We supply cleaning equipment to public, school and hotel pools and keep it running under service contracts. We need a cable-powered robot that vacuums the floors of 25 m pools while they are closed.

1. It works on tiled floors to 5 m deep, with slopes to 25 degrees, in chlorinated or salted water.
2. It travels at 15 m/min or faster and can turn on the spot.
3. With clean filters it draws 500 l/min. It keeps back grit of 0.15 mm and coarser, and holds 2 kg of sand.
4. One attendant can empty and rinse the filter by hand, without tools and without turning the machine over.
5. It runs from our poolside supply: 24 to 26 V DC at the robot, 14 A, 350 W. The floating cable is 30 m long and 20 mm across. It must come off the robot without any sealed space being opened.
6. All electrical parts are protected to IP68 at 5 m (0.5 bar). Water in a damaged cable must not reach them.
7. It weighs no more than 18.5 kg dry, without the cable. Without the cable and what hangs on it, it fits the bay of our trolley, 490 long, 480 wide and 360 mm high.
8. One person hauls it out of the water with an upward pull of 250 N, and may then carry it by one end with 200 N.
9. A 12 mm test finger must not reach the moving parts of the suction system, even with the filter taken out.
10. We expect to order 1,000 a year.

It will be built by a plastics moulder with its own machine shop. A mould there can have four slides at most, and the lathes can't take a shaft as long as the machine is wide. Assembly is by hand.

The designer's answer:

**What the pool asks of it**

At the limit of 18.5 kg, and with 2 kg of sand, the robot weighs 20.5 kg. On 25 degrees that is 20.5 × 9.81 × sin 25° = 85 N, or 43 N a side, with no credit for buoyancy. Turning on the spot drags the rollers sideways, which I estimate at another 36 N a side. The hull must stand 0.5 bar. The pump and two travel motors must share 14 A.

**Layout**

| Choice | Taken | Rejected, and why |
|---|---|---|
| Pump | Behind the filter | Ahead of it, grit and hair would pass the impeller and its seals |
| Impeller | Axial | Radial: 500 l/min at 15 kPa (1.5 m) and 2,800 rpm is a specific speed of about 186, axial territory |
| Travel | Two motors, a belt a side | A motor in each roller adds 2.6 kg of motors and two more sealed shafts |
| Filter access | Box lifts out of the top | A floor hatch means turning the robot over |

Four foam rollers, 90 mm across, carry the robot. Running its sides against each other steers it. One sealed hull behind the filter holds both gear motors and the board, with the pump motor hanging beneath it.

**Getting 500 l/min through the filter**

Water enters a floor mouth of about 5,100 mm² at 1.6 m/s. It climbs a stack to a rim 195 mm above the floor, lifts two silicone flaps and drops its sand around two pleated cartridges of 0.62 m² and 100 micron each. From inside the cartridges it runs through a chamber under the deck to an 85 mm duct and the impeller. It leaves through slots in the lid and the rear grip.

The impeller needs 0.64 N m, or 188 W at 2,800 rpm, for 125 W in the water. The motor is rated 0.7 N m. At the 475 l/min and 17 kPa of point 3 it would need 0.69 N m at the same efficiency, so the flow test must measure the torque too. The motor sits in a stainless can that the clean water cools.

A 3 mm stainless plate closes the chamber. Suction of 17 kPa on 0.081 m² presses it up with at most 1.4 kN, onto twelve bosses.

The closed box traps about 5 litres of air, which would lift with 49 N and cost grip. A check valve in the lid lets it out.

**Belts and outputs**

Each worm gear motor gives 3.7 N m at 75 rpm, 6 N m at peak. A T10 belt bent both ways wants pulleys of at least 20 teeth and a 60 mm idler, so I use 20 teeth driving 25.

- Speed: 75 × 20/25 = 60 rpm, or 17 m/min.
- Thrust: 3.7 × 25/20 / 0.045 = 103 N a side, against 43 + 36 = 79 N.
- Belt pull at peak: 6 / 0.0318 = 188 N, before pretension.

The belt runs 26 mm outside the nearer output bearing, and the two bearing centres are 10 mm apart. That bearing therefore carries 188 × 36/10 = 680 N. Both sit in a steel carrier pressed into a 4.8 mm steel plate, which also holds the idler. The belt's pull thus reaches the plastic hull through the plate's four screws, and doesn't work on the sealed bore. An eccentric pin under the idler tightens the belt.

The rollers turn on fixed 12 mm stainless axles. Half a loaded axle's 101 N reaches the middle of a 400 mm span: 5 N m, or 30 MPa. The axles are too long for the lathe, so they are ground and milled. A keeper in slots ties each one to a rail.

**Keeping 0.5 bar out**

Each rotating shaft has two pressure seals with grease between them, rated 3 bar at 3,000 rpm, on a hard-chromed land. O-rings close the static joints. The output plates screw into blind inserts. The pump's screws do pass through the hull's floor, but inside that motor's own O-ring. Each closed hull is tested for leaks through a port, which is then plugged.

**Materials and processes at 1,000 a year**

| Pieces | Material | Process, and what it asks |
|---|---|---|
| Shell, lid, filter box | ASA | Moulded; draft, and shut-offs leaning 3.5 degrees on the shell |
| Chassis | ABS | Moulded, parted along the deck; four slides for the rail and bumper bosses |
| Hull, cover, pump shields, pulleys, roller hubs | PBT-GF30 | Moulded; bearing seats bored afterwards |
| Impeller | PA6-GF30 | Moulded over a steel hub |
| Bumpers; rails | PP; PP-GF30 | Moulded; left and right rails are one piece turned round |
| Floor and output plates, keepers, torque arms | 316 | Laser-cut, some bent or bored |
| Shafts, carriers, pump can, eccentrics | 316 | Turned; running surfaces of the shafts ground |
| Idlers, spacers, cable neck and collar | Acetal | Turned |
| Roller tubes and sleeves | PVC, foam | Sawn; tubes bored, as pipe is sized outside |
| Gaskets, flaps | Foam, silicone | Die-cut |

Bought: gear motors, frameless pump motor, bearings, seals, belts, cartridges, check valves, cable socket and plug.

**Cable and wiring**

The cable ends in a moulded plug, held in a potted socket by a screwed collar. It comes off with the hull closed, and a flooded cable stops at the potting. A separate 5 mm cord carries the lift. The sleeve beside it is left slack, so the cord tightens first.

Inside, two power and two signal cores come from the socket. The pump has three phase leads and a sensor lead, and each gear motor has one eight-core lead. All end in keyed plugs, and a loop in the cores from the socket lets the cover be lifted before unplugging. The pump takes 10 A and each gear motor 2 A, which makes 14 A. The board adds 0.1 A, and with both gear motors at their peak of 5 A the sum would be 20.1 A. The board must therefore measure the currents and the voltage, and slow the pump whenever the three motors and itself would pass 14 A or 350 W together. So far only a current shunt with an amplifier is specified for each motor.

**Assembly and service**

1. Build the pump motor and hang it under the hull. Drop in the gear motors, push the bench-built outputs home, and fit pulleys and idlers.
2. Fit the board, close the cover and test for leaks.
3. Screw the hull to the chassis and close the floor.
4. Lay the rollers in the chassis's cowls, loop the belts with the idlers off, refit those, add the rails and tension the belts.
5. Add shell, bumpers, cable, filter box and lid.

Daily service is the front latch, the lid and the box. A belt change needs the cable, the shell, the rail and the idler off.

**Check against the brief**

The model doesn't have the changes in point 3 yet: it still has the narrower stack, ports and cartridge feet and the smaller box.

1. Slopes: the thrust is there (103 N against 43 N). Grip of foam on wet tile is to be tested, and so is life in salted water.
2. Speed: met, 17 m/min. Turning on the spot is to be tested.
3. Flow: missed. I estimate 475 l/min at 17 kPa, 5 percent short, because the path loses more than the impeller's 15 kPa at full flow. At 500 l/min it would take 17 × (500/475)² = 18.8 kPa, so before release the stack must be widened, and the ports together with the cartridges' feet, until it takes at most 15 in a flow test. The box must grow by the room that the stack takes from the sand. Grit: met, 100 micron. Sand: to be tested; the sump holds an estimated 1.26 l, which is 2 kg with no reserve.
4. Filter by hand: met. A thumb latch frees the lid, the box lifts out by its handle and the cartridges pull off.
5. Supply: missed as drawn, by 0.1 A at the ratings, until the board gets its limit of 14 A and 350 W. At 24 V and the ratings that leaves the pump 14 − 2 × 2 − 0.1 = 9.9 A of its 10. With both gear motors at their peak it leaves 14 − 2 × 5 − 0.1 = 3.9 A, which costs flow in those moments. The cable comes off with the hull shut.
6. IP68: to be tested. The seals are rated six times the pressure. The hull walls' stress and sag under it are still to be calculated.
7. Mass: met, 16.5 kg. Size: met, 440 × 426 × 321 mm to the top of the plug.
8. Haul and carry: the shell sees 1.8 MPa in shear at the cord's hole, and the plug is rated 600 N. Bending of the well's floor governs there and must be worked out. Knots, shell screws and carrying grip are to be tested, and so is whether 250 N lifts the robot with the water that is still in it. With the sand, 250/9.81 − 16.5 − 2 = 7 kg is left for water. Box, chamber and rollers may hold more, so their drainage needs a sum before release.
9. Finger: met. The bars round the impeller's outlet leave about 9 mm at their inner edges, the outlet slots in lid and grip are 10 mm wide, and the grilles under the filter leave 9.6 mm.
10. 1,000 a year: the mouldings and turned parts suit it. Not costed.

**Weak spots still open**

- The inlet's rim lies at 195 mm, so running in very shallow water is doubtful and must be tried. The buyer has yet to name the shallowest floor.
- There is no brake. Shorted motor windings only slow the robot, so the worm's drag must be shown to hold it on 25 degrees, or a brake added.
- One leak reaches all three motors and the board, so a humidity sensor watches for it. Whether the buyer can live with that is still to be asked.
- The latch springs are 304, and 316 would last longer in brine, so they must change to 316.

design.py (build123d, millimetres) builds the pieces and their assembly, and ends with product, the parts list, where each made piece names the folder of its shop programs. Its other words: bodies: what moves as one, the first standing still; joins: how the copies of a body hold; joints: a tree, each at 0 in the pose drawn; stops: copies that meet at the end of a range; couples: gears, screws, belts and cables; rolls: how it runs on the floor; springs: their two ends; cables: drawn only; order: each copy with the way it comes from, and how far; show: about six seconds of the product at work; along: threaded on before the wire is fixed; limbs: a latch, tab or flap that bends as part of its piece; carries: the load of its use; yearly: how many are made in a year; spec: the ratings, loads, sizes and flows of such a product; drives: what moves each axis; tools: tool points with their payload; tolerances: datums, sizes and fits that matter, by piece. Part 1 of 4:

FILE: design.py
"""Commercial pool cleaning robot: four foam rollers, two toothed belts, a sealed drive unit with an axial pump, and a lift-out filter box."""
import math
from functools import cache

from build123d import *


SIDES = (-1, 1)
DRAFT, RIB_DRAFT, SHUT_OFF, SEAM = 1, 0.5, 3.5, 37  # a face on which the halves of a mould shut leans by SHUT_OFF
BLEND, ROOT_R = 1.5, 0.8  # inside corners of the mouldings: between walls, and at ribs and seats
PILOT = {3.5: 2.8, 4.2: 3.4, 4.8: 3.9}  # cored holes for thread-forming screws
INSERT_HOLE, INSERT_L = {5: 6.4, 6: 8}, 10  # cored holes for heat-set inserts
ON_TOP, UNDER = (0, 0, 1), (0, 0, -1)

# Shell
SHELL_WALL, SHELL_DRAFT, SHELL_EDGE = 3.5, 2, 2
SKIRT_X, SKIRT_Z = 209, 14
ARCH = [(109, SKIRT_Z), (118, 55), (133, 80), (160, 90)]  # wheel arch (y, z): a line, then an arc through three points
HEM_Z = ARCH[-1][1]
FRONT_Y, REAR_Y = -195.5, 192.5  # at the hem
NOSE_Z, PEAK, TAIL_Z = 118, (106, 205), 178  # the shoulder rises from the nose to its peak and falls to the tail
CREASE_X, CREASE_Z = 106, 162
FLARE_X, SIDE_FOOT, PEAK_X, TAIL_X = 131, (178, -132), 184, 174
RIM_FRONT, RIM_SIDE, RIM_REAR = (-165.5, 237), (171, -105, 251), (57, 285)
TOP_FRONT, TOP_REAR = (-148, 283.5), (140, 298.5)  # lid and rear deck lie in one plane
BLOCK_X, BLOCK_Z = 120, 243
WELL_X, WELL_Y, WELL_Z = 40, 92, 270
CABLE_Y = 115
HAND = [(60, 126.5), (77, 104)]  # hand opening (x, z)
BUMPER_SCREW_X, BUMPER_SCREW_Z = 125, 101
SHELL_SCREWS = [(181, -168, 110), (189, 169, 150)]  # x, y and seat
COUNTERBORE_D, SHELL_HOLE_D = 22, 7.8  # the holes take up what shell and chassis shrink apart over 500 mm
LEDGE_Y, OPENING_Y = -127, 47
SLOT_R = 1  # inside corners under rim and deck, where well and rear pad leave a slot of 2.2
LID_PIN, LID_PIN_D, LID_PIN_H, LID_PIN_LEAD = (75, -135), 12, 28, 3.5  # they find the lid before the latch bears on it
LIP_IN, LIP_W, LIP_H = 4.4, 2.8, 4  # locates the lid

# Lid
LID_WALL, LID_INSET, LID_GAP, LID_REAR_Y = 3, 0.6, (0.6, 3.5), 55.5
NOTCH_X, NOTCH_Y, NOTCH_Z = 37, -121, 258
ARROW, ARROW_Z = [(-54, -29), (0, -68), (54, -29)], 275
VENT_Y = -46  # on the arrow's floor: lets the air out of the filter box, so that the robot sinks
POCKET, POCKET_Z = [(-141, 41), (-104, 17), (104, 17), (141, 41)], 273
OUTLET_W, OUTLET_PITCH, OUTLET_L, LID_OUTLETS, HOOD_OUTLETS = 10, 12.5, 18, 17, 9  # the clean water leaves through the pocket's floor and the rear grip

# Latches; y and z from the pin, the nose points to -y. The pin lies under the catch, so that a pull on the lid doesn't open it
LATCH_PINS = [(-151, 244.5), (54, 278)]
LATCH_PAD, LATCH_PAD_X, LATCH_PAD_Y = 7.5, 52, (-8, 29)  # the shell's pad lies this far under the pin
LATCH_X, HOOK_X, LATCH_NOSE, LATCH_TAIL, LATCH_TOP, LATCH_THUMB = 29.5, 46, -3, 22, 41.5, 5
LATCH_FLOOR, LATCH_WALL, LATCH_SWING = 13.7, 3.2, 30
LATCH_CATCH, CATCH_CHAMFER = 4.5, 1.5
LATCH_SPRING_Y, LATCH_SPRING_D, LATCH_SPRING_WIRE, LATCH_SPRING_FREE = 14, 7.6, 0.8, 27
LATCH_SCREW, CLINCH_HOLE = (43, 14.5), 5.4  # M4 self-clinching nuts
BRACKET_T, BRACKET_EAR_X, BRACKET_EAR, BRACKET_HIGH = 1.52, 24.7, 5.5, 12
LUG_X, LUG_NECK, LUG_HEEL, LUG_BACK, LUG_SOLE = 22, 2.2, 8, 12, LATCH_PAD - BRACKET_T - 0.02
LATCH_PIN_D, LATCH_HOLE_D = 4, 4.2

# Bumpers
BUMPER_WALL, BUMPER_X, BUMPER_END = 3, 213, (212, 209, 207)  # the end turns in at (x, y) and reaches the face at x
BUMPER = [(196.5, 115), (211.5, 111), (220, 86), (220, 67.5), (213, 67.5), (196.5, 85)]  # section (y, z)
DIP = [(64, 94.5), (83, 116)]  # (x, z)
TONGUE_Y, TONGUE_LIP_Z = 152, 100
BUMPER_SEAT_Y, BUMPER_RIBS_X = 208, (100, 150, 182)
BUMPER_FLOAT = 1.4  # sockets and screw holes are that much longer than wide, as bumper and chassis shrink and warm unlike

# Rails and rollers
AXLE_Y, AXLE_Z, AXLE_D, AXLE_GROUND_D, AXLE_X = 170, 45, 12, 11.98, 209
RAIL_X, RAIL_FACE_X, RAIL_WEB_X, RAIL_WALL, RAIL_EDGE = 197, 210, 203.5, 3, 4.5
RAIL_Z, RAIL_TOP, RAIL_WAIST = 10, 65.5, [(72, 52), (96, 62)]
RAIL_NOSES, RAIL_NOSE_R, RAIL_CHIN_Y = (171, 175), 22, 156  # the round ends' centres: at the keeper, and at the half-round hole
SHELF_X, SHELF_Y, SHELF_Z = 173, 124, 45.5  # stiffens the rail, and shuts the belt's channel against the pump's outflow
RAIL_SCREW_Y, RAIL_SCREW_Z, RAIL_SEAT_X = 90, 26, 196
TENON_Y, TENON_W, TENON_T = 14, 14, 3
AXLE_D_FLAT, AXLE_FLATS, AXLE_SHOULDER_X, FUNNEL = 1, 8.6, 198.1, 1.2
AXLE_CHAMFER = (0.13, 1)  # ground, as the axle is too long for the lathe; the rail's funnels lead it in
AXLE_END_HOLE, AXLE_PIN_X, AXLE_PIN = (8, 5), 196.5, (2, 16)
KEEPER_T, KEEPER_X, KEEPER_SCREW_Y, KEEPER_SLOT = 4.76, 203, 151, 8  # the keeper lies behind the rail's slot
KEEPER_POCKET = (17, 21, 5)  # width, height and corner radius
ROLLER_D, SLEEVE_X = 90, (5.5, 173.5)
TUBE_D, TUBE_WALL, TUBE_SEAT_D, SPIGOT_L, KEY_W, KEY_L = 75, 3, 69.6, 16, 5, 8  # the pipe's bore is 68 to 69.3, so its ends are bored
FLOOD_HOLE_R, FLOOD_HOLE_D = 26, 7  # the rollers flood and drain through their hubs
FLANGE_D, FLANGE_T, RING_T = 83.5, 2.5, 2
BELT_X, BELT_W, BELT_PITCH, BELT_BACK, BELT_LAND = 184, 16, 10, 1, 1  # T10 to ISO 17396
BELT_TOOTH = [(1.74, 2.5), (2.65, 0)]
TEETH_X = (175.5, 192.5)
ROLLER_TEETH, DRIVE_TEETH = 25, 20  # a T10 belt that is bent both ways wants 20 teeth and an idler of 60
BEARING_D, BEARING_W, BEARING_RING_D = 28, 8, 17.1  # 6001
BEARING_SEAT, FLOATING_SEAT, BONDED_SEAT, JOURNAL_D = BEARING_D / 2 - 0.04, BEARING_D / 2 + 0.01, BEARING_D / 2 + 0.02, 12.01  # radii of a tight seat in plastics, a sliding and a glued one; shaft k5
SPACER_D, SPACER_L = 16.5, 2.6  # leaves the rollers 0.7 of end play a side
OUTER_BEARING_X = 186.8

# Chassis
CHASSIS_WALL, CHASSIS_X, CHASSIS_Y, CHASSIS_Z, DECK_Z = 3, 172, 187, 19, 47
COWL_R = 49  # over the rollers
CRADLE_R, CRADLE_X = 46.5, (40, 140)  # beads in the cowls, on which the rollers lie until the rails are on
HOOD, HOOD_Y, HOOD_R = [(81, 108), (64, 134)], 147, CHASSIS_WALL + BLEND  # the grip behind each hand opening (x, z)
CONSOLE_X, CONSOLE_W, CONSOLE_REACH = 150, 30, 11
END_WALL_Z, SIDE_RIM_Z = 112, 60
PORT_X, PORT_Y, PORT_D, PORT_RING_D = 96, -53, 50, 76
GRILLE_D, GRILLE_BARS, GRILLE_PITCH, GRILLE_BAR_W = 56, 4, 11.6, 2  # keeps fingers and dropped things from the pump when the box is out
SCUPPERS, SCUPPER_W = (-10, 92), 12  # drain the deck through its side rims, at y
INTAKE, INTAKE_R, INTAKE_Z = [(-32, -62), (32, -62), (52, -12), (-52, -12)], 6, 93
INTAKE_WALL, BELL, BELL_R = 2.6, 8, CHASSIS_WALL + BLEND  # under the deck the intake is wider by BELL all round, and rounds into its stack
PUMP_Y, DUCT_D, DUCT_Z = 70, 85, 95
LEG_R, LEG_ANGLES, LEG_Z = 59, (30, 150, 210, 330), 97
FEET, FOOT_Z = [(130, 76), (130, 106)], 80
DUCT_SCREWS = [(158, -RAIL_SCREW_Y), (158, RAIL_SCREW_Y), (158, 10), (50, -106), (70, 108), (64, -2)]
DUCT_BOSS_D = 9.4
DRAIN = (105, -100)
VALVE_D, VALVE_STEM_D, VALVE_HOLES, VALVE_HOLE_R, VALVE_HOLE_D = 22, 4, 6, 7.5, 4  # umbrella valves
PLATE_Z, PLATE_T, SPRUE_Y, SPRUE_Z, SPRUE_D = 17, 3.04, 6, 14.5, 4.4
PLATE, MOUTH_IN, DUCT_GASKET_W, DUCT_GASKET_T = (348, 247), 4.5, 7, 3  # the plate seats on its bosses, and the walls squeeze its gaskets by a third
GUIDES, GUIDE_Z, GUIDE_PLAY = {"side": (-38, 11), "front": (80, 18), "rear": (100, 9)}, (97, 135), 0.6  # ribs that lead the filter box in: place and reach

# Drive unit
TRAY = [(-147, 48), (-52, 48), (-30, 24), (30, 24), (52, 48), (147, 48), (147, 152), (-147, 152)]  # at the flange
TRAY_R, TRAY_Z, HOUSING_WALL, FLANGE_Z, FLANGE_W = 14, 192, 3.5, 215, 7
HOUSING_R = HOUSING_WALL + BLEND
LOBE_X, LOBE_Y, LOBE_Z = 88, 60, 97
CORD_D, CORD_AT, GROOVE_W, GROOVE_DEPTH = 3.5, 2.5, 4.4, 2.8  # the housing's O-ring
LID_SCREWS = [(125, 38.5), (72, 38.5), (20, 14.5), (156.5, 64), (155.5, 145), (112, 161.5), (40, 161.5)]
LID_DOWEL = (76, 161.5)
COVER_FLANGE_T, COVER_Z, DOME_Y, DOME_Z = 4, 240, 98, 258
BOARD_L, BOARD_W, BOARD_T, BOARD_Y, BOARD_Z, BOARD_SCREW = 150, 72, 1.6, 106, 204, (52, 31)
BOARD_R, BOARD_HOLE_D, FUSE_AT = 3, 3.7, (-66, 13.5)
POWER_SOCKET, MOTOR_SOCKET = (14.8, 13.4, 12.6), (9.9, 15.6, 7.4)  # Mega-Fit 4-way and Micro-Fit 8-way: length, width, height
POWER_SOCKETS, MOTOR_SOCKETS = [(-34, 20, 0), (-5, -36, 270)], [(-75, -22, 180), (75, -22, 0), (14, -36, 270)]  # each mouth on the board: x, y and the way it faces
DRIVE_Y, DRIVE_Z, DRIVE_SCREWS = 104, 133, 50
GEARBOX, GEARBOX_W, GEARBOX_X, WORM_OFFSET, MOTOR_D, MOTOR_TOP = 62, 40, 139.5, 20, 42, 110
NEST_X, NEST_Z, NEST_PLAY = (107, 130), (125, 146), 0.3  # ribs that hold the gearbox in line until its shaft is in
PAD_X, BOSS_X, OUTPUT_PLATE, OUTPUT_PLATE_T = 156, 153, 66, 4.76
CARRIER_D, CARRIER_FLANGE_D, CARRIER_FLANGE_T, CARRIER_X, CARRIER_NOSE_D = 36, 42, 2.5, (140.5, 175.5), 28
CARRIER_CLIP_D, CARRIER_CLIP_W, LEAD_IN = 29.4, 1.3, (2, 20)  # DIN 472 28 x 1.2; length and angle of the lead-in for an O-ring
ARM_T, ARM_W, ARM_FOOT, ARM_SCREWS, ARM_HOLE_D = 1.9, 21, 23, (81, 5.5), 4.2  # the gear motor's torque arm
TEST_PORT, TEST_PORT_D, TEST_PORT_L = (0, 60, 246), 10, 9  # the closed unit is tested for leaks through it
SUPPORT_RING = (20, 28, 2)  # DIN 988, between the outputs' two bearings
DRIVE_BEARINGS_X, DRIVE_SEALS_X, SEAL_D, SEAL_W = (144, 154), (163, 169), 22, 6  # two pressure seals 12 x 22 x 6 on each shaft, with grease between them
SHAFT_D, LAND_D, STUB_D, STUB_FLAT, STUB_X = 12, 11.92, 10, 4, 106  # the seals' land is 11.97 over its hard chrome, so that the bearing passes over it
HUB_FLATS, HUB_PLAY, FLAT_BAND = 8, 0.1, 0.02  # across the hubs' flats; the play comes off the shafts, whose flats are milled within that band
DRIVE_HUB_D, DRIVE_HUB_L, DRIVE_HUB_GROOVE = 22, 16, (19, 3)  # moulded into the drive pulleys and the impeller
WHEEL_FLANGE_D, DISC_T = 68, 1.9
IDLER_SCREW, IDLER_D, ECCENTRIC, ECCENTRIC_D, ECCENTRIC_HEAD = (45, 90), 60, 5, 22, (28, 2.2)
BELT_TEETH = 105

# Pump
CAN_D, CAN_Z = 95, (140, 187.6)
SHIELD_D, SHIELD_T, SKIRT_TOP, SKIRT_LOW, NOSE_LOW = 102, 4.4, 148, 178, 98.5
TIE_R, TIE_LUG_T, TIE_SLEEVE, PUMP_SCREW_R = 56, 6, (5.3, 8, SKIRT_LOW - SKIRT_TOP), 33
CORNER_ANGLES, GUARD_PITCH, GUARD_R, GUARD_Z = (45, 135, 225, 315), 15, (45.4, 50.4), DUCT_Z - 3
STATOR_D, STATOR_BORE, STATOR_L, STATOR_Z, WINDING_H, AIR_GAP, ROTOR_BORE = 85, 63, 13, 149, 5.5, 0.6, 51
LEAD_R, LEAD_SLOT_R, LEAD_SLOT = 34.5, 29, (26, 16)  # the pump's plugs pass through the slot
PUMP_BEARINGS_Z, PUMP_SEAL_Z, HUB_SEAT_D = (116, 177), 101.5, 14
IMPELLER_D, IMPELLER_HUB_D, IMPELLER_Z, IMPELLER_NOSE, BLADES, BLADE_Z, BLADE_RISE = 82.5, 30, 76, 10, 5, 3, 8.5  # nose and blades from the lower end of its steel hub
BLADE_SECTIONS, BLADE_EDGE = [(10, 6, 4), (IMPELLER_D / 2 + 4, 25.7, 2)], 0.8  # radius, half chord and thickness

# Filter box
BOX = [(-115, -112), (-58, -112), (-46, -99), (46, -99), (58, -112), (115, -112), (158, -76), (158, 6), (-158, 6), (-158, -76)]  # at the rim
BOX_R, BOX_WALL, BOX_Z, BOX_TOP, BOX_RIM = 12, 4, 65, 258, 5
GASKET_AT, GASKET_W, GASKET_T, GASKET_SQUEEZE = 1, 7, 4, 1.2
PORT_Z = BOX_Z - GASKET_T + GASKET_SQUEEZE
CHIMNEY_Z, FLAP_T, FLAP_SWING, FLAP_BAR_W, FLAP_BAR_T, FLAP_SCREWS_Y = 195, 2, 60, 10, 1.9, (-52, -22)  # the full load of sand lies below the flaps
FLAP_COLLAR_D, FLAP_BAR_Z = 6.5, CHIMNEY_Z + 0.85 * FLAP_T  # the bar seats on two collars and squeezes the flap by 15%
HANDLE_D, HANDLE_HOLE_D, HANDLE_Z, HANDLE_Y, HANDLE_SEAT = 14.3, 5.5, 240, (BOX[2][1], BOX[7][1]), 4.5
CARTRIDGE_D, CARTRIDGE_TOP, CARTRIDGE_PLEATS, CARTRIDGE_SEAT_D, CARTRIDGE_FOOT, CARTRIDGE_CAP = 95, 257, 100, 55, 8, 12

# Cable entry, clamp and grip
COLLAR_D, COLLAR_Z, COLLAR_ROOF = 42.5, (284, 318), 5
NECK_D, NECK_BORE, NECK_Z, NECK_PITCH, NECK_FLANGE, NECK_SCREW_R, NECK_HOLE_D = 36, 26, (246, 306), 1.5, (56.5, 6), 23.5, 4.5
INLET_D, INLET_FLANGE, INLET_KEY, INLET_Z, INLET_SEAT_Z, INLET_RING_Z = 22, (30, 3), (16, 6.5), (231, 272), 236, 240.5  # the cable's socket; its key is a diameter and a flat
CABLE_D, CABLE_GRIP, PLUG_SHOULDER_D, PLUG_Z = 20, 0.3, 33.5, (258, 321)  # the clamp is that much tight on the sleeve; the plug shows only above the collar
CLAMP_D, CLAMP_L, CLAMP_EYE, CLAMP_EYE_D, CLAMP_EYE_L, CORD = 46, 36, 27, 13, 22, 5
CLAMP_WALL, CLAMP_SCREW_X, CLAMP_SEAT = 3, 16, 4
CLAMP_AT, CLAMP_WAY = (-233, -117, 255), (-0.68, -0.5, -0.53)
CORD_ANCHOR = (31, 40)  # its hole in the well's floor: radius and angle from the cable
CORD_PATH = [(-155, 88, 313), (-197, 25, 308), (-207, -70, 299), (-227, -108, 290)]
GRIP_D, GRIP_BORE, GRIP_L = 19, 12, 104
GRIP_AT, GRIP_WAY = (-228, -153, 247), (-0.89, -0.3, 0.35)


def lean(height, angle=DRAFT):
    return abs(height) * math.tan(math.radians(angle))


def between(a, b, u):
    """The second coordinate of the line from a to b, where the first is u."""
    return a[1] + (b[1] - a[1]) * (u - a[0]) / (b[0] - a[0])


def polar(radius, angle, centre=(0, 0)):
    return centre[0] + radius * math.cos(math.radians(angle)), centre[1] + radius * math.sin(math.radians(angle))


def from_axis(at):
    return math.hypot(at.X, at.Y)


def mirrored(half):
    """A whole outline from its right half."""
    return [*half, *((-u, v) for u, v in reversed(half) if u)]


def rectangle(u0, u1, v0, v1):
    return [(u0, v0), (u1, v0), (u1, v1), (u0, v1)]


def across(a, b):
    """The plane along X through two (y, z) points. It faces up when they run to the rear."""
    return Plane(origin=(0, *a), z_dir=(0, a[1] - b[1], b[0] - a[0]))


def facet(a, b, c):
    """The plane through three corners of the right side, facing out."""
    normal = (Vector(b) - Vector(a)).cross(Vector(c) - Vector(a))
    return Plane(origin=a, z_dir=normal if normal.X > 0 else -normal)


def flank(x, z, angle):
    """A side wall at x and z that leans in by its draft."""
    return Plane(origin=(x, 0, z), z_dir=(1, 0, lean(1, angle)))


def both(*planes):
    flip = lambda v: (-v.X, v.Y, v.Z)
    return [*planes, *(Plane(origin=flip(p.origin), z_dir=flip(p.z_dir)) for p in planes)]


def faceted(planes, inset=0, ends=()):
    """The solid behind all the planes, each moved in by inset."""
    with BuildPart() as solid:
        Box(900, 900, 900)
        for plane in [*(p.offset(-inset) for p in planes), *ends]:
            split(bisect_by=plane, keep=Keep.BOTTOM)
    return solid.part


def outline(points, radius=0, grow=0):
    """A polygon with round corners, grown outward."""
    with BuildSketch() as sketch:
        Polygon(*points, align=None)
        if radius:
            fillet(sketch.vertices(), radius)
        if grow:
            offset(amount=grow, kind=Kind.INTERSECTION)
    return sketch.sketch


def drafted(section, start, end, draft=DRAFT, plane=Plane.XY):
    """The section at start, narrowing by its draft on the way to end, along the plane's normal."""
    face = section.face() if end > start else section.face().mirror(Plane.XZ)
    face = face if face.normal_at().Z > 0 else -face
    reach = Vector(0, 0, abs(end - start))
    solid = Solid.extrude_taper(face, reach, draft) if draft else Solid.extrude(face, reach)
    return solid.moved(plane.location * Pos(0, 0, start) * Rot(0 if end > start else 180, 0, 0))


def peg(at, d, length, way=ON_TOP, draft=RIB_DRAFT):
    """A round boss or hole, d across at its root and narrowing by its draft."""
    plane = Plane(Plane(origin=at, z_dir=way).location * Rot(0, 0, SEAM))
    return Solid.make_cone(d / 2, d / 2 - lean(length, draft), length, plane) if draft else Solid.make_cylinder(d / 2, length, plane)


def rib(a, b, root, tip, thick, plane=Plane.XY):
    """A straight rib from a to b, thick at its root."""
    side = Vector(a[1] - b[1], b[0] - a[0]).normalized() * thick / 2
    corners = [Vector(a) - side, Vector(b) - side, Vector(b) + side, Vector(a) + side]
    return drafted(outline([(c.X, c.Y) for c in corners]), root, tip, RIB_DRAFT, plane)


def turned(profile):
    """The (r, z) profile revolved about Z."""
    with BuildPart() as solid:
        with BuildSketch(Plane.XZ):
            Polygon(*profile, align=None)
        revolve(axis=Axis.Z)
    return solid.part


def d_section(d, flat):
    """A circle with one flat, which lies that far from the centre toward +x."""
    with BuildSketch() as sketch:
        Circle(d / 2)
        with Locations((flat + d / 2, 0)):
            Rectangle(d, d, mode=Mode.SUBTRACT)
    return sketch.sketch


def blended(hollow, radius, end=0):
    """The hollow, with a blend round its floor, or with end = -1 round its roof."""
    return hollow.fillet(radius, hollow.faces().sort_by(Axis.Z)[end].edges())


def inside_corners(part, where=lambda at: True, least=40, hollow=False):
    """The edges at which the part's faces turn inward by that angle or more, and whose middle lies there. A hollow stands for the walls round it."""
    sides, corners = {}, []
    for face in part.faces():
        for edge in face.edges():
            sides.setdefault(edge, []).append(face)
    for edge, faces in sides.items():
        if len(faces) == 2 and where(edge @ 0.5):
            a, b = (face.normal_at(edge @ 0.5) for face in faces)
            if a.get_angle(b) > least and (a.cross(b).dot(edge % 0.5) > 0) == hollow:
                corners.append(edge)
    return corners


def insert_hole(at, d, depth, way):
    return peg(at, INSERT_HOLE[d] + 0.08, depth, way)


def lead_in(at, d, way):
    """Opens the mouth of a bore for an O-ring."""
    length, angle = LEAD_IN
    return peg(at, d + 2 * lean(length, angle), length + 0.5, way, angle)


ALONG_Y = Plane(origin=(0, 0, 0), x_dir=(-1, 0, 0), z_dir=(0, 1, 0))  # sketches in (x, z), mirrored in x


# ---------------------------------------------------------------- shell

def front_y(z):
    return FRONT_Y + lean(z - HEM_Z, SHELL_DRAFT)


def rear_y(z):
    return REAR_Y - lean(z - HEM_Z, SHELL_DRAFT)


NOSE, TAIL, CREASE = (front_y(NOSE_Z), NOSE_Z), (rear_y(TAIL_Z), TAIL_Z), (front_y(CREASE_Z), CREASE_Z)
FOOT_CORNER, PEAK_CORNER = (*SIDE_FOOT, between(NOSE, PEAK, SIDE_FOOT[1])), (PEAK_X, *PEAK)
FRONT, BROW, TOP = across(NOSE, CREASE), across(CREASE, RIM_FRONT), across(TOP_FRONT, TOP_REAR)
BACK, REAR = across(TOP_REAR, TAIL), across(TAIL, (REAR_Y, HEM_Z))
RIM = across(RIM_FRONT, RIM_REAR)
SIDE, CHEEK = facet(FOOT_CORNER, RIM_SIDE, PEAK_CORNER), facet((CREASE_X, *CREASE), FOOT_CORNER, RIM_SIDE)
DECK_CORNER = SIDE.intersect(Axis((0, *TOP_REAR), (1, 0, 0)))
HAUNCH, FLARE = facet(PEAK_CORNER, DECK_CORNER, (TAIL_X, *TAIL)), facet((CREASE_X, *CREASE), FOOT_CORNER, (FLARE_X, *NOSE))
TOWER = [*both(SIDE, CHEEK), BROW]


def level(z, way=ON_TOP):
    return Plane(origin=(0, 0, z), z_dir=way)


def upright(y, way, z=0, draft=0):
    """A cross wall at y that faces the front (-1) or the rear (1)."""
    return Plane(origin=(0, y, z), z_dir=(0, way, lean(1, draft)))


@cache
def shell_form(inset=0):
    """The faceted body, or with an inset the room inside it."""
    hem = level(SKIRT_Z - bool(inset), UNDER)
    with BuildPart() as form:
        add(faceted([*both(flank(SKIRT_X, SKIRT_Z, SHELL_DRAFT)), FRONT, REAR, across(NOSE, PEAK), across(PEAK, TAIL)], inset, [hem]))
        if not inset:
            fillet(form.edges().sort_by(Axis.Z)[-1], SHELL_EDGE)
        add(faceted([*TOWER, *both(HAUNCH), FRONT, TOP, BACK, REAR], inset, [level(HEM_Z, UNDER)]))
        add(faceted([*both(SIDE, FLARE), FRONT, BROW], inset, [level(HEM_Z, UNDER), level(PEAK[1]), upright(0, 1)]))
        add(faceted([*both(flank(BLOCK_X, BLOCK_Z, SHELL_DRAFT)), level(BLOCK_Z), REAR], inset, [level(HEM_Z, UNDER), upright(PEAK[0], -1)]))
        if not inset:
            fillet([e for hollow in (False, True) for e in inside_corners(form.part, lambda at: at.Z > SKIRT_Z + 1, 5, hollow)], SHELL_EDGE)
    return form.part


def pad_plan(y):
    return rectangle(-LATCH_PAD_X, LATCH_PAD_X, y + LATCH_PAD_Y[0], y + LATCH_PAD_Y[1])


def shell_hollows(grow=0):
    """What is sunk into the shell from above: the lid's seat, the cable well, the latch pads and the counterbores."""
    hollows = [faceted([RIM.reverse(), upright(RIM_REAR[0], 1, RIM_REAR[1], -SHELL_DRAFT)], -grow),
               drafted(outline(rectangle(-WELL_X, WELL_X, WELL_Y, REAR_Y + 20), 6, grow), TOP_REAR[1] + 1, WELL_Z - grow)]
    for y, z in LATCH_PINS:
        hollows.append(drafted(outline(pad_plan(y), 2, grow), z + 20, z - LATCH_PAD - grow))
    for x, y, z in SHELL_SCREWS:
        floor = z + SHELL_WALL - grow
        hollows += [peg((s * x, y, z + 45), COUNTERBORE_D + 1 + 2 * grow, z + 45 - floor, UNDER) for s in SIDES]
    return hollows


@cache
def shell_outside():
    seat, *pockets = shell_hollows()
    with BuildPart() as outside:
        add(shell_form())
        add([seat, *(blended(pocket, ROOT_R) for pocket in pockets)], mode=Mode.SUBTRACT)
    return outside.part


def skirt_section(grow=0):
    """The skirt between the wheel arches, in (y, z)."""
    with BuildSketch() as skirt:
        with BuildLine():
            for s in SIDES:
                foot, knee, bend, crown = [(s * y, z) for y, z in ARCH]
                Polyline((0, SKIRT_Z), foot, knee)
                ThreePointArc(knee, bend, crown)
                Polyline(crown, (s * 230, HEM_Z), (s * 230, 330), (0, 330))
        make_face()
        if grow:
            offset(amount=grow, kind=Kind.INTERSECTION)
    return skirt.sketch


def end_cut_outs():
    """The hand opening and the slots for the bumper's bosses, in (x, z), joined under the hem."""
    low = HEM_Z - 1
    with BuildSketch() as cut_outs:
        Polygon(*mirrored([(BUMPER_SCREW_X + 7.5, low - 2), (BUMPER_SCREW_X + 7.5, low), (HAND[1][0] + 1, low), *HAND[::-1]]), align=None)
        for s in SIDES:
            with Locations((s * BUMPER_SCREW_X, BUMPER_SCREW_Z)):
                Circle(6.5)
                Polygon((-7.5, low - BUMPER_SCREW_Z), (7.5, low - BUMPER_SCREW_Z), (6.47, 0.6), (-6.47, 0.6), align=None)
    return cut_outs.sketch


def rim_walls(inset):
    """Walls that stand on the rim, that far in from its edge, and lean out by their draft."""
    walls = []
    for plane in TOWER:
        line = RIM.intersect(plane.offset(-inset))
        out = line.direction.cross(Vector(ON_TOP)).normalized()
        out *= math.copysign(1, out.dot(plane.z_dir))
        rise = out.cross(line.direction)
        walls.append(Plane(origin=line.position, z_dir=out - rise * math.copysign(lean(1), rise.Z)))
    return walls


def lid_opening():
    """The filter box drops through it."""
    (front, front_z), (_, rear_z) = LATCH_PINS
    rear = upright(OPENING_Y, 1, rear_z - LATCH_PAD, -SHUT_OFF)
    with BuildPart() as opening:
        add(faceted([*rim_walls(LIP_IN + LIP_W), RIM.offset(-SHELL_WALL).reverse(), RIM.offset(LIP_H + 1), upright(LEDGE_Y, -1, RIM_FRONT[1], -DRAFT), rear]))
        add(drafted(outline(pad_plan(front), 2, SHELL_WALL), front_z - LATCH_PAD - SHELL_WALL - 1, front_z + 20), mode=Mode.SUBTRACT)
        add(faceted([*both(flank(LATCH_PAD_X + 8, rear_z, -SHUT_OFF)), upright(OPENING_Y - 10, -1, rear_z, -SHUT_OFF), rear, level(rear_z - LATCH_PAD - SHELL_WALL, UNDER), RIM]))
    return opening.part


def lid_pin(side):
    """A hollow spike that leans forward, along the arc on which the lid swings down from its hook."""
    x, y, z = side * LID_PIN[0], LID_PIN[1], between(RIM_FRONT, RIM_REAR, LID_PIN[1])
    outside = [(0, -2, LID_PIN_D + 0.2), (0, 4, LID_PIN_D), (LID_PIN_LEAD, LID_PIN_H, 3), (LID_PIN_LEAD, LID_PIN_H + 1.5, 1)]
    core = [(0, -6, LID_PIN_D - 3.6), (0, 4, LID_PIN_D - 4), (LID_PIN_LEAD - 0.75, LID_PIN_H - 5, 1.8)]
    return [Solid.make_loft([Wire.make_circle(d / 2, Plane((x, y - lead, z + rise))) for lead, rise, d in sections], ruled=True) for sections in (outside, core)]


def make_shell():
    with BuildPart() as room:
        add(shell_form(SHELL_WALL))
        fillet(inside_corners(room.part, lambda at: at.Z > SKIRT_Z + 1, hollow=True), BLEND)
        add(shell_hollows(SHELL_WALL), mode=Mode.SUBTRACT)
        fillet(inside_corners(room.part, lambda at: at.Z > RIM_SIDE[2] or at.Y < 0 and HEM_Z < at.Z < CREASE_Z, hollow=True), SLOT_R)
    with BuildPart() as lip:  # locates the lid
        add(faceted(TOWER, LIP_IN, [RIM.offset(LIP_H), RIM.offset(-1).reverse(), upright(OPENING_Y - 4, 1, RIM_REAR[1], DRAFT)]))
        add(faceted(rim_walls(LIP_IN + LIP_W)), mode=Mode.SUBTRACT)
        add(drafted(outline(rectangle(-LATCH_PAD_X - 6, LATCH_PAD_X + 6, FRONT_Y, 0)), NOTCH_Z, CREASE_Z), mode=Mode.SUBTRACT)
    with BuildPart() as shell:
        add(shell_outside())
        add(room.part, mode=Mode.SUBTRACT)
        add(lip.part)
        add(lid_opening(), mode=Mode.SUBTRACT)
        fillet([e for e in inside_corners(shell.part, lambda at: abs(RIM.to_local_coords(at).Z) < 0.01) if e.length > 10], ROOT_R)
        add(drafted(skirt_section(), -2 * SKIRT_X, 2 * SKIRT_X, 0, Plane.YZ), mode=Mode.INTERSECT)
        for end in SIDES:
            add(drafted(end_cut_outs(), end * (REAR_Y - 12), end * (REAR_Y + 8), 0, ALONG_Y), mode=Mode.SUBTRACT)
        add([peg((s * LATCH_SCREW[0], y + LATCH_SCREW[1], z - LATCH_PAD), 4.5, SHELL_WALL, UNDER) for y, z in LATCH_PINS for s in SIDES], mode=Mode.SUBTRACT)
        for pin, core in map(lid_pin, SIDES):
            add(pin)
            add(core, mode=Mode.SUBTRACT)
        add([peg((s * x, y, z), SHELL_HOLE_D, SHELL_WALL) for x, y, z in SHELL_SCREWS for s in SIDES], mode=Mode.SUBTRACT)
        anchor = (*polar(*CORD_ANCHOR, (0, CABLE_Y)), WELL_Z)
        add(peg(anchor, CORD + 8, SHELL_WALL + 2, UNDER, 3))
        add(peg(anchor, CORD + 0.4, SHELL_WALL + 2, UNDER), mode=Mode.SUBTRACT)
        add(peg((0, CABLE_Y, WELL_Z - SHELL_WALL), NECK_D + 2, SHELL_WALL), mode=Mode.SUBTRACT)
    return shell.part


# ---------------------------------------------------------------- lid and latches

LID_RIM = across((RIM_FRONT[0], RIM_FRONT[1] + LID_GAP[0]), (RIM_REAR[0], RIM_REAR[1] + LID_GAP[1]))


def lid_hollows(grow=0):
    """The latch's notch, the arrow, the finger pocket and the rebate for the rear hook."""
    high, (hook_y, hook_z) = TOP_REAR[1], LATCH_PINS[1]
    return [blended(drafted(outline(rectangle(-NOTCH_X - 1, NOTCH_X + 1, FRONT_Y, NOTCH_Y + 1), 4, grow), high, NOTCH_Z - grow, 1.5), 2 + grow),
            drafted(outline(ARROW, 3, grow), high, ARROW_Z - grow, 2),
            drafted(outline(POCKET, 2, grow), high, POCKET_Z - grow, 2),
            drafted(outline(rectangle(-HOOK_X - 2, HOOK_X + 2, hook_y + LATCH_NOSE - 1, hook_y + 18), 1, grow), high, hook_z + LATCH_FLOOR - 0.2 - grow)]


@cache
def lid_outside():
    with BuildPart() as outside:
        add(faceted(TOWER, LID_INSET, [TOP, upright(LID_REAR_Y, 1, RIM_REAR[1], SHELL_DRAFT), LID_RIM.reverse()]))
        add([hollow & faceted([TOP.offset(-1), upright(LID_REAR_Y - 0.5, 1, RIM_REAR[1], SHELL_DRAFT)]) for hollow in lid_hollows(LID_WALL)[2:]])
        add(lid_hollows(), mode=Mode.SUBTRACT)
        crown = outside.faces().filter_by(lambda f: f.normal_at().Z > 0.9).sort_by(SortBy.AREA)[-1]
        corners = [e for e in outside.edges() if e.center().Y < RIM_SIDE[1] + 20 and abs(e.center().X) > CREASE_X and abs(e.tangent_at().Z) > 0.8]
        brow = outside.faces().filter_by(lambda f: f.normal_at().Y < -0.9).sort_by(SortBy.AREA)[-1]
        notch = [e for e in brow.edges() if abs(e.center().X) < NOTCH_X + 2 and e.center().Z > NOTCH_Z - 1]
        fillet(corners + notch + [e for e in crown.edges() if e.center().Y < POCKET[0][1] + 1], 1.5)
    return outside.part


def valve_seat():
    """The holes for an umbrella valve's stem and flow."""
    with BuildSketch() as holes:
        Circle(VALVE_STEM_D / 2)
        with PolarLocations(VALVE_HOLE_R, VALVE_HOLES):
            Circle(VALVE_HOLE_D / 2)
    return holes.sketch


def make_lid():
    nose_y = LATCH_PINS[0][0] + LATCH_NOSE
    with BuildPart() as room:
        add(faceted(TOWER, LID_INSET + LID_WALL, [TOP.offset(-LID_WALL), upright(LID_REAR_Y - LID_WALL, 1, RIM_REAR[1], SHELL_DRAFT), RIM.offset(-1).reverse()]))
        add(lid_hollows(LID_WALL), mode=Mode.SUBTRACT)
    with BuildPart() as frame:  # presses on the filter box's gasket
        add(drafted(outline(BOX, BOX_R, GASKET_AT + 1.25), TOP_REAR[1], BOX_TOP + GASKET_T - GASKET_SQUEEZE, RIB_DRAFT))
        add(drafted(outline(BOX, BOX_R, GASKET_AT - 0.9), BOX_TOP, TOP_REAR[1], RIB_DRAFT), mode=Mode.SUBTRACT)
        add([rib((s * PORT_X - 20, PORT_Y + k * 30), (s * PORT_X + 20, PORT_Y + k * 30), TOP_REAR[1], CARTRIDGE_TOP + 0.5, 2.4) for s in SIDES for k in SIDES])  # keep the cartridges down
        for s in SIDES:  # sockets for the shell's pins
            x, y, z = s * LID_PIN[0], LID_PIN[1], between(RIM_FRONT, RIM_REAR, LID_PIN[1]) + 2.5
            add(peg((x, y, TOP_REAR[1]), LID_PIN_D + 5.5, TOP_REAR[1] - z, UNDER))
            add([peg((x, y, z), LID_PIN_D + 0.5, between(TOP_FRONT, TOP_REAR, y) - LID_WALL - z), peg((x, y, z), LID_PIN_D + 3, 2, draft=40)], mode=Mode.SUBTRACT)
        split(bisect_by=TOP.offset(-1), keep=Keep.BOTTOM)
    with BuildPart() as lid:
        add(lid_outside())
        add(room.part, mode=Mode.SUBTRACT)
        fillet(inside_corners(lid.part, lambda at: at.Y < POCKET[0][1] + LID_WALL + 1), BLEND)
        add(frame.part)
        fillet(inside_corners(lid.part, lambda at: at.Y < POCKET[1][1] and abs(TOP.to_local_coords(at).Z + LID_WALL) < 0.01), ROOT_R)
        catch_y, low = nose_y + LATCH_CATCH, NOTCH_Z - LID_WALL
        add(drafted(outline(rectangle(-LATCH_X - 1, LATCH_X + 1, catch_y, NOTCH_Y - 0.3)), NOTCH_Z + 2.5, low - 0.5), mode=Mode.SUBTRACT)
        ramp = [(catch_y - CATCH_CHAMFER, low), (catch_y + 1, low), (catch_y + 1, low + CATCH_CHAMFER + 1)]  # rides down the latch's cheeks
        add(drafted(outline(ramp), -LATCH_X - 0.9, LATCH_X + 0.9, 0, Plane.YZ), mode=Mode.SUBTRACT)
        with BuildSketch(Plane.XY.offset(POCKET_Z)), Locations((0, (POCKET[0][1] + POCKET[1][1]) / 2)), GridLocations(OUTLET_PITCH, 0, LID_OUTLETS, 1):
            RectangleRounded(OUTLET_W, OUTLET_L, 1.5)
        extrude(amount=-LID_WALL, mode=Mode.SUBTRACT)
        extrude(Pos(0, VENT_Y, ARROW_Z) * valve_seat(), amount=LID_WALL, dir=UNDER, mode=Mode.SUBTRACT)
    return lid.part


def rocker(half_width, nose, drilled):
    """What both latches share: a plate on two lugs, whose toe and heel stop on the bracket, and a peg for the spring."""
    deck = LATCH_FLOOR + LATCH_WALL
    with BuildSketch() as lug:
        knuckle = lean(LUG_SOLE, LATCH_SWING / 2)
        Polygon((-5.4, -LUG_SOLE), (knuckle, -LUG_SOLE), (LUG_HEEL, lean(LUG_HEEL - knuckle, LATCH_SWING) - LUG_SOLE), (LUG_BACK, deck), (LUG_NECK + 0.2, deck), (LUG_NECK, 9), (-4.6, 3), align=None)
        fillet(lug.vertices().sort_by_distance((knuckle, -LUG_SOLE))[0], LUG_SOLE)
    with BuildPart() as latch:
        add(drafted(outline(rectangle(-half_width, half_width, nose, LATCH_TAIL), 1.5), LATCH_FLOOR, deck, DRAFT))
        add([rib((s * LUG_X, -9), (s * LUG_X, LUG_BACK + 1), deck, -LATCH_PAD, LATCH_WALL) & drafted(lug.sketch, -LATCH_X, LATCH_X, 0, Plane.YZ) for s in SIDES])
        add(peg((0, LATCH_SPRING_Y, LATCH_FLOOR), LATCH_SPRING_D - 2 * LATCH_SPRING_WIRE - 1.2, 3, UNDER, 5))
        if drilled:
            add(peg((-LATCH_X, 0, 0), LATCH_HOLE_D, 2 * LATCH_X, (1, 0, 0), 0), mode=Mode.SUBTRACT)
    return latch.part


def make_latch(drilled=True):
    """A thumb plate between two cheeks. These run down to the nose in one plane, on which the lid cams the latch back."""
    deck, cam = LATCH_FLOOR + LATCH_WALL, across((LATCH_NOSE, LATCH_FLOOR), (LATCH_THUMB, LATCH_TOP))
    with BuildPart() as paddle:
        add(faceted([*both(flank(LATCH_X, LATCH_FLOOR, DRAFT)), cam, level(LATCH_TOP), upright(LATCH_THUMB + 5, 1, deck, DRAFT), level(LATCH_FLOOR, UNDER)]))
        fillet(paddle.edges().filter_by(lambda e: e.center().Z > deck and (e.center().Y < LATCH_THUMB + 3 or e.center().Z > LATCH_TOP - 1)), 1.2)
        add(blended(drafted(outline(rectangle(LATCH_WALL - LATCH_X, LATCH_X - LATCH_WALL, LATCH_NOSE - 8, LATCH_THUMB + 1.8), 3), LATCH_TOP + 1, deck, DRAFT), 2), mode=Mode.SUBTRACT)
    with BuildPart() as latch:
        add(rocker(LATCH_X, LATCH_THUMB, drilled))
        add(paddle.part)
        add([peg((s * (LATCH_X - LATCH_WALL), LATCH_THUMB + 2.3, LATCH_FLOOR), 3.6, 2.6, draft=5) for s in SIDES], mode=Mode.SUBTRACT)  # core out the corners
    return latch.part


def make_lid_hook(drilled=True):
    return rocker(HOOK_X, LATCH_NOSE, drilled)

def bracket_foot():
    neck = BRACKET_EAR_X - 3.5
    with BuildSketch() as foot:
        Polygon(*mirrored([(neck, BRACKET_EAR), (neck, BRACKET_EAR + 2.5), (LATCH_SCREW[0] + 7, BRACKET_EAR + 2.5), (LATCH_SCREW[0] + 7, LATCH_SCREW[1] + 7)]), align=None)
        fillet(foot.vertices().filter_by(lambda v: abs(v.X) > LATCH_SCREW[0]), 2)
        with Locations([(s * LATCH_SCREW[0], LATCH_SCREW[1]) for s in SIDES]):
            Circle(CLINCH_HOLE / 2, mode=Mode.SUBTRACT)
        with Locations((0, LATCH_SPRING_Y)):
            Circle(LATCH_SPRING_D / 2 + 0.4, mode=Mode.SUBTRACT)
    return foot.sketch


def make_latch_bracket():
    """Stands on the pad at z = 0, with its pin's holes at y = 0."""
    outer = BRACKET_EAR_X + BRACKET_T
    with BuildPart() as bracket:
        with BuildSketch(Plane.XZ) as channel:
            Polygon(*mirrored([(outer, 0), (outer, BRACKET_HIGH), (BRACKET_EAR_X, BRACKET_HIGH), (BRACKET_EAR_X, BRACKET_T)]), align=None)
            fillet(channel.vertices().group_by(Axis.Y)[0], 2 * BRACKET_T)
            fillet(channel.vertices().filter_by(lambda v: abs(v.Y - BRACKET_T) < 0.01), BRACKET_T)
        extrude(amount=BRACKET_EAR, both=True)
        extrude(bracket_foot(), amount=BRACKET_T, dir=ON_TOP)
        add(peg((-outer, 0, LATCH_PAD), LATCH_HOLE_D, 2 * outer, (1, 0, 0), 0), mode=Mode.SUBTRACT)
    return bracket.part


PIN_GROOVE, PIN_GROOVE_D, PIN_GROOVE_W = BRACKET_EAR_X + BRACKET_T + 0.3, 3.2, 0.7  # DIN 6799 3.2
PIN_END = PIN_GROOVE + 2.5


def make_latch_pin():
    r, groove = LATCH_PIN_D / 2, PIN_GROOVE_D / 2
    end = [(r, PIN_GROOVE), (groove, PIN_GROOVE), (groove, PIN_GROOVE + PIN_GROOVE_W), (r, PIN_GROOVE + PIN_GROOVE_W), (r, PIN_END - 0.4), (r - 0.4, PIN_END), (0, PIN_END)]
    return turned([*((u, -z) for u, z in end[::-1]), *end])


def make_latch_spring():
    return ring(LATCH_SPRING_D - 2 * LATCH_SPRING_WIRE, LATCH_SPRING_D, LATCH_PAD + LATCH_FLOOR)


def ring(bore, outside, length):
    return turned(rectangle(bore / 2, outside / 2, 0, length))


# ---------------------------------------------------------------- bumper

def bumper_form(inset=0):
    back_top, brow, crest, chin, throat, back_low = BUMPER
    throat = (throat[0], throat[1] - lean(chin[0] - throat[0]))
    turn_x, turn_y, face_x = BUMPER_END
    ends = [facet((BUMPER_X, back_top[0], 0), (turn_x, turn_y, 0), (turn_x, turn_y, 1)), facet((turn_x, turn_y, 0), (face_x, crest[0], 0), (turn_x, turn_y, 1))]
    back = [across(throat, back_low).offset(bool(inset)), upright(back_top[0] - bool(inset), -1)]
    return faceted([across(back_top, brow), across(brow, crest), across(crest, chin), across(chin, throat), *both(*ends)], inset, back)


def dip(grow=0):
    """The hand's way over the bumper; its floor runs on as a tongue over the roller."""
    (low_x, low_z), (top_x, top_z) = DIP
    section = mirrored([(low_x, low_z - 0.5), (2 * top_x - low_x, 2 * top_z - low_z)])
    return drafted(outline(section, 2, grow), BUMPER[2][0] + 1, TONGUE_Y - 1, RIB_DRAFT, ALONG_Y)


@cache
def bumper_outside():
    with BuildPart() as outside:
        add(bumper_form())
        fillet([e for e in outside.edges() if e.center().Y > BUMPER[0][0] + 0.1 and e.center().Z > BUMPER[4][1] - 0.1 and not (e.center().Y < BUMPER[4][0] + 0.1 and e.center().Z < BUMPER[5][1])], 2)
        add(dip(), mode=Mode.SUBTRACT)
        add([peg((s * BUMPER_SCREW_X, BUMPER[2][0], BUMPER_SCREW_Z), 13, BUMPER[2][0] - BUMPER_SEAT_Y, (0, -1, 0), DRAFT) for s in SIDES], mode=Mode.SUBTRACT)
    return outside.part


def bumper_slot(side, width, start, end):
    with BuildSketch() as slot, Locations((side * BUMPER_SCREW_X, BUMPER_SCREW_Z)):
        SlotCenterToCenter(BUMPER_FLOAT, width)
    return drafted(slot.sketch, start, end, RIB_DRAFT, ALONG_Y)


def tongue_room():
    """Ends the tongue, and slopes its two lips."""
    back_y = BUMPER[0][0]
    return faceted([upright(TONGUE_Y, -1), upright(back_y + 1, 1), across((TONGUE_Y, TONGUE_LIP_Z - 3), (back_y, TONGUE_LIP_Z))])


def make_bumper():
    face_y, back_y = BUMPER[2][0], BUMPER[0][0]
    with BuildPart() as room:
        add(bumper_form(BUMPER_WALL))
        add(dip(BUMPER_WALL), mode=Mode.SUBTRACT)
        add([rib((s * x, HEM_Z - 30), (s * x, DIP[1][1]), face_y, BUMPER[4][0] - 1, 2, ALONG_Y) for s in SIDES for x in (30, *BUMPER_RIBS_X)], mode=Mode.SUBTRACT)
        for s in SIDES:  # a cup for each screw
            add(peg((s * BUMPER_SCREW_X, face_y, BUMPER_SCREW_Z), 17.5, face_y - back_y - 2, (0, -1, 0), DRAFT), mode=Mode.SUBTRACT)
    with BuildPart() as tongue:
        add(dip(BUMPER_WALL))
        add(dip(), mode=Mode.SUBTRACT)
        add(tongue_room(), mode=Mode.INTERSECT)
    with BuildPart() as bumper:
        add(bumper_outside())
        add(room.part, mode=Mode.SUBTRACT)
        add(tongue.part)
        add([bumper_slot(s, 11.1, back_y + 1, BUMPER_SEAT_Y - BUMPER_WALL) for s in SIDES], mode=Mode.SUBTRACT)  # sockets for the chassis's bosses
        add([bumper_slot(s, 5.3, BUMPER_SEAT_Y, BUMPER_SEAT_Y - BUMPER_WALL) for s in SIDES], mode=Mode.SUBTRACT)
    return bumper.part


# ---------------------------------------------------------------- rails

def rail_form(inset=0):
    """The right rail, or with an inset its hollow; the left one is the same piece turned end for end."""
    radius = RAIL_NOSE_R
    with BuildSketch() as section:
        with BuildLine():
            for s, nose_y in zip(SIDES, RAIL_NOSES):
                crown, chin = (s * nose_y, RAIL_TOP), (s * RAIL_CHIN_Y, RAIL_Z)
                reach = math.dist(chin, (s * nose_y, RAIL_TOP - radius))
                angle = math.degrees(math.atan2(RAIL_Z - RAIL_TOP + radius, RAIL_CHIN_Y - nose_y) + math.acos(radius / reach))
                y, z = polar(radius, angle, (nose_y, RAIL_TOP - radius))
                Polyline((0, RAIL_WAIST[0][1]), *((s * u, v) for u, v in RAIL_WAIST), (s * ARCH[1][0], RAIL_TOP), crown)
                ThreePointArc(crown, (s * (nose_y + radius), RAIL_TOP - radius), (s * y, z))
                Polyline((s * y, z), chin, (0, RAIL_Z))
        make_face()
        fillet(section.vertices().filter_by(lambda v: 1 < abs(v.X) < RAIL_CHIN_Y + 1), 12)
        if inset:
            offset(amount=-inset)
    with BuildPart() as form:
        add(drafted(section.sketch, RAIL_X - bool(inset), RAIL_FACE_X - inset, DRAFT, Plane.YZ))
        fillet(form.faces().sort_by(Axis.X)[-1].edges(), RAIL_EDGE - inset)
        add(drafted(skirt_section(0.7 + inset), RAIL_FACE_X + 1, RAIL_X - 2 if inset else RAIL_WEB_X, DRAFT, Plane.YZ), mode=Mode.SUBTRACT)
        if inset:  # behind the web
            add(blended(drafted(section.sketch, RAIL_X - 1, RAIL_WEB_X - inset), ROOT_R, -1).moved(Plane.YZ.location))
        else:
            fillet(inside_corners(form.part), ROOT_R)
    return form.part


def keeper_pocket(grow=0):
    width, height, radius = KEEPER_POCKET
    return Pos(-KEEPER_SCREW_Y, AXLE_Z + KEEPER_SLOT / 2) * outline(rectangle(-width / 2, width / 2, -height / 2, height / 2), radius, grow)


def flats_section(d, across_flats):
    with BuildSketch() as section:
        Circle(d / 2)
        Rectangle(across_flats, d + 1, mode=Mode.INTERSECT)
    return section.sketch


def funnelled(section, mouth):
    """A hole through the rail, widest at its inner mouth, where it opens like a funnel; section takes how much to grow."""
    return [drafted(section(0), mouth, RAIL_FACE_X, RIB_DRAFT, Plane.YZ), drafted(section(FUNNEL), mouth, mouth + FUNNEL + 0.2, 45, Plane.YZ)]


def make_rail():
    half_round = lambda grow: Pos(AXLE_Y, AXLE_Z) * Rot(0, 0, 180) * d_section(AXLE_D + 0.35 + 2 * grow, AXLE_D_FLAT + 0.2 + grow)
    round_end = lambda grow: Pos(-AXLE_Y, AXLE_Z) * Face(Wire.make_circle(AXLE_D / 2 + 0.15 + grow))
    inner, web, shoulder = RAIL_FACE_X - 1, RAIL_WEB_X - RAIL_WALL, AXLE_SHOULDER_X + 0.1
    with BuildPart() as shelf:
        add(rib((-SHELF_Y, SHELF_Z), (SHELF_Y, SHELF_Z), inner, SHELF_X, RAIL_WALL, Plane.YZ))
        add(rib((KEEPER_POCKET[0] / 2 + 1 - KEEPER_SCREW_Y, SHELF_Z), (AXLE_Y - 3, SHELF_Z), inner, KEEPER_X, RAIL_WALL, Plane.YZ))
        add(drafted(skirt_section(2), RAIL_FACE_X, RAIL_WEB_X - 1, 0, Plane.YZ), mode=Mode.SUBTRACT)
    with BuildPart() as rail:
        add(rail_form())
        add(rail_form(RAIL_WALL), mode=Mode.SUBTRACT)
        add(shelf.part)
        fillet(inside_corners(rail.part, lambda at: abs(at.Z - SHELF_Z) < RAIL_WALL), ROOT_R)
        add([rib((y, RAIL_Z + 2), (y, SHELF_Z), RAIL_WEB_X - 1, RAIL_X + 0.5, 2, Plane.YZ) for y in (-60, -35, 0, 35, 60)])
        fillet(inside_corners(rail.part, lambda at: abs(at.Y) < RAIL_WAIST[0][0] and at.X > RAIL_X + 1), ROOT_R)
        add([drafted(section, inner, end, DRAFT, Plane.YZ) for section, end in ((half_round(3.2), shoulder), (round_end(3.2), KEEPER_X), (keeper_pocket(2.4), KEEPER_X))])
        add([*funnelled(half_round, shoulder), *funnelled(round_end, KEEPER_X)], mode=Mode.SUBTRACT)
        add(drafted(keeper_pocket(), RAIL_FACE_X, KEEPER_X + RAIL_WALL, 3, Plane.YZ), mode=Mode.SUBTRACT)
        with BuildSketch(Plane.YZ.offset(KEEPER_X)), Locations((-KEEPER_SCREW_Y, AXLE_Z + KEEPER_SLOT / 2)):
            SlotCenterToCenter(KEEPER_SLOT, 5.5, rotation=90)
        extrude(amount=RAIL_WALL, mode=Mode.SUBTRACT)
        for s in SIDES:  # cups for the screws, and windows for the chassis's tenons
            y = s * RAIL_SCREW_Y
            add(peg((RAIL_WEB_X - 1, y, RAIL_SCREW_Z), 16.5, RAIL_WEB_X - 1 - RAIL_SEAT_X, (-1, 0, 0), DRAFT))
            add(peg((RAIL_WEB_X, y, RAIL_SCREW_Z), 11, RAIL_WEB_X - RAIL_SEAT_X - RAIL_WALL, (-1, 0, 0), DRAFT), mode=Mode.SUBTRACT)
            add(peg((RAIL_WEB_X, y, RAIL_SCREW_Z), 5.4, RAIL_WEB_X - RAIL_SEAT_X, (-1, 0, 0)), mode=Mode.SUBTRACT)
            window = rectangle(s * TENON_Y - TENON_W / 2, s * TENON_Y + TENON_W / 2, RAIL_SCREW_Z - TENON_T / 2, RAIL_SCREW_Z + TENON_T / 2)
            add(funnelled(lambda grow: outline(window, 0, grow), web), mode=Mode.SUBTRACT)
    return rail.part


KEEPER_SEAT = (AXLE_SHOULDER_X, KEEPER_X + 0.1)


def make_axle():
    """Along z: a hollow half-round end and a cross pin at +z, two slots for the keeper at -z. Keeper and pin tie the rollers to one rail."""
    with BuildPart() as axle:
        end = [(AXLE_GROUND_D / 2, AXLE_X - AXLE_CHAMFER[1]), (AXLE_GROUND_D / 2 - AXLE_CHAMFER[0], AXLE_X), (0, AXLE_X)]
        add(turned([*((u, -z) for u, z in end[::-1]), *end]))
        r, floor = AXLE_END_HOLE[0] / 2, AXLE_X - AXLE_END_HOLE[1]
        add(turned([(0, AXLE_X), (r, AXLE_X), (r, floor), (0, floor - lean(r, 31))]), mode=Mode.SUBTRACT)
        add(peg((0, -AXLE_D, AXLE_PIN_X), AXLE_PIN[0], 2 * AXLE_D, (0, 1, 0), 0), mode=Mode.SUBTRACT)
        with Locations((AXLE_D_FLAT, 0, AXLE_X)):
            Box(AXLE_D, 2 * AXLE_D, AXLE_X - AXLE_SHOULDER_X, align=(Align.MIN, Align.CENTER, Align.MAX), mode=Mode.SUBTRACT)
        with Locations([(s * (AXLE_FLATS + AXLE_D) / 2, 0, -KEEPER_SEAT[1]) for s in SIDES]):
            Box(AXLE_D, 2 * AXLE_D, KEEPER_SEAT[1] - KEEPER_SEAT[0], align=(Align.CENTER, Align.CENTER, Align.MIN), mode=Mode.SUBTRACT)
    return axle.part


KEEPER_REACH = AXLE_Y - KEEPER_SCREW_Y


def make_axle_keeper():
    """A keyhole plate: it goes over the axle's end, slides down into its slots, and is screwed to the rail."""
    with BuildPart() as keeper:
        with BuildSketch():
            add(outline([(-9.5, 9), (-9.5, -9.5 - KEEPER_SLOT), (9.5, -9.5 - KEEPER_SLOT), (KEEPER_REACH + 8, -5), (KEEPER_REACH + 8, 9)], 7))
            add(flats_section(AXLE_D + 0.3, AXLE_FLATS + 0.3), mode=Mode.SUBTRACT)
            Rectangle(AXLE_FLATS + 0.3, KEEPER_SLOT, align=(Align.CENTER, Align.MAX), mode=Mode.SUBTRACT)
            with Locations((0, -KEEPER_SLOT)):
                Circle(AXLE_D / 2 + 0.25, mode=Mode.SUBTRACT)
            with Locations((KEEPER_REACH, 0)):
                Circle(2.5, mode=Mode.SUBTRACT)
        extrude(amount=KEEPER_T)
    return keeper.part


# ---------------------------------------------------------------- rollers: each piece's z is the robot's x

def pitch_radius(teeth):
    return teeth * BELT_PITCH / (2 * math.pi)


def toothed_section(teeth):
    """A T10 pulley, with a tooth on +x."""
    tip, depth, mouth, floor = pitch_radius(teeth) - BELT_LAND - 0.02, 2.7, 3.3, 2.1
    with BuildSketch() as section:
        Circle(tip)
        with PolarLocations(tip, teeth, 180 / teeth):
            Polygon((-depth, -floor), (1, -mouth - 0.45), (1, mouth + 0.45), (-depth, floor), align=None, mode=Mode.SUBTRACT)
    return section.sketch


TUBE_BORE = TUBE_D - 2 * TUBE_WALL
SPIGOT_D, SPIGOT_SEAT, TUBE_SEAT_L = TUBE_SEAT_D - 0.25, 6, SPIGOT_L + 0.5


def make_roller_pulley(stock=0):
    """The bearing's seat is moulded with stock, and bored."""
    (teeth_in, teeth_out), spigot = TEETH_X, SPIGOT_D / 2
    face, web, inner, seat = teeth_out + FLANGE_T, teeth_in, SLEEVE_X[1] - SPIGOT_L, BEARING_SEAT
    with BuildPart() as pulley:
        add(drafted(toothed_section(ROLLER_TEETH), teeth_out, teeth_in, RIB_DRAFT))
        add(turned([(0, inner), (spigot - 0.9, inner), (spigot - 0.15, inner + 1), (spigot, SLEEVE_X[1] - SPIGOT_SEAT), (spigot, teeth_out), (FLANGE_D / 2, teeth_out), (FLANGE_D / 2 - 0.03, face), (0, face)]))
        add(drafted(outline(rectangle(spigot - 1, TUBE_D / 2 - 0.4, 0.08 - KEY_W / 2, KEY_W / 2 - 0.08)), teeth_in, SLEEVE_X[1] - KEY_L + 0.5, RIB_DRAFT))  # drives the tube
        add(turned([(0, inner), (31.5, inner), (31.3, web - 3), (seat + 0.1, web - 3), (seat - 0.1, OUTER_BEARING_X - 3), (seat - 2.4, OUTER_BEARING_X - 3), (seat - 2.5, OUTER_BEARING_X),
                    (seat - stock, OUTER_BEARING_X), (seat - stock / 2, face - 0.6), (seat + 0.5, face), (0, face)]), mode=Mode.SUBTRACT)
        fillet(inside_corners(pulley.part, lambda at: abs(at.Z - web + 3) < 0.01 or abs(at.Z - OUTER_BEARING_X + 3) < 0.01), BLEND)
        with BuildPart(mode=Mode.SUBTRACT) as pockets:
            add(turned([(seat + 3.2, web), (33.2, web), (33.5, face), (seat + 3, face)]))
            add(turned([(seat + 7, web - 1), (seat + 9.2, web - 1), (seat + 9, face - 3), (seat + 7.2, face - 3)]), mode=Mode.SUBTRACT)
            fillet(pockets.edges().group_by(Axis.Z)[0], ROOT_R)
            add([rib(polar(seat + 1, a), polar(34.5, a), web - 1, face - 9, 2.2) for a in range(0, 360, 60)], mode=Mode.SUBTRACT)
    return pulley.part


def make_belt_ring():
    """The pulley's inner flange."""
    with BuildPart() as flange:
        with BuildSketch():
            Circle(FLANGE_D / 2)
            Circle(TUBE_SEAT_D / 2, mode=Mode.SUBTRACT)
            with Locations((TUBE_BORE / 2, 0)):
                Rectangle(2 * TUBE_WALL, KEY_W + 0.3, mode=Mode.SUBTRACT)
        extrude(amount=RING_T)
    return flange.part
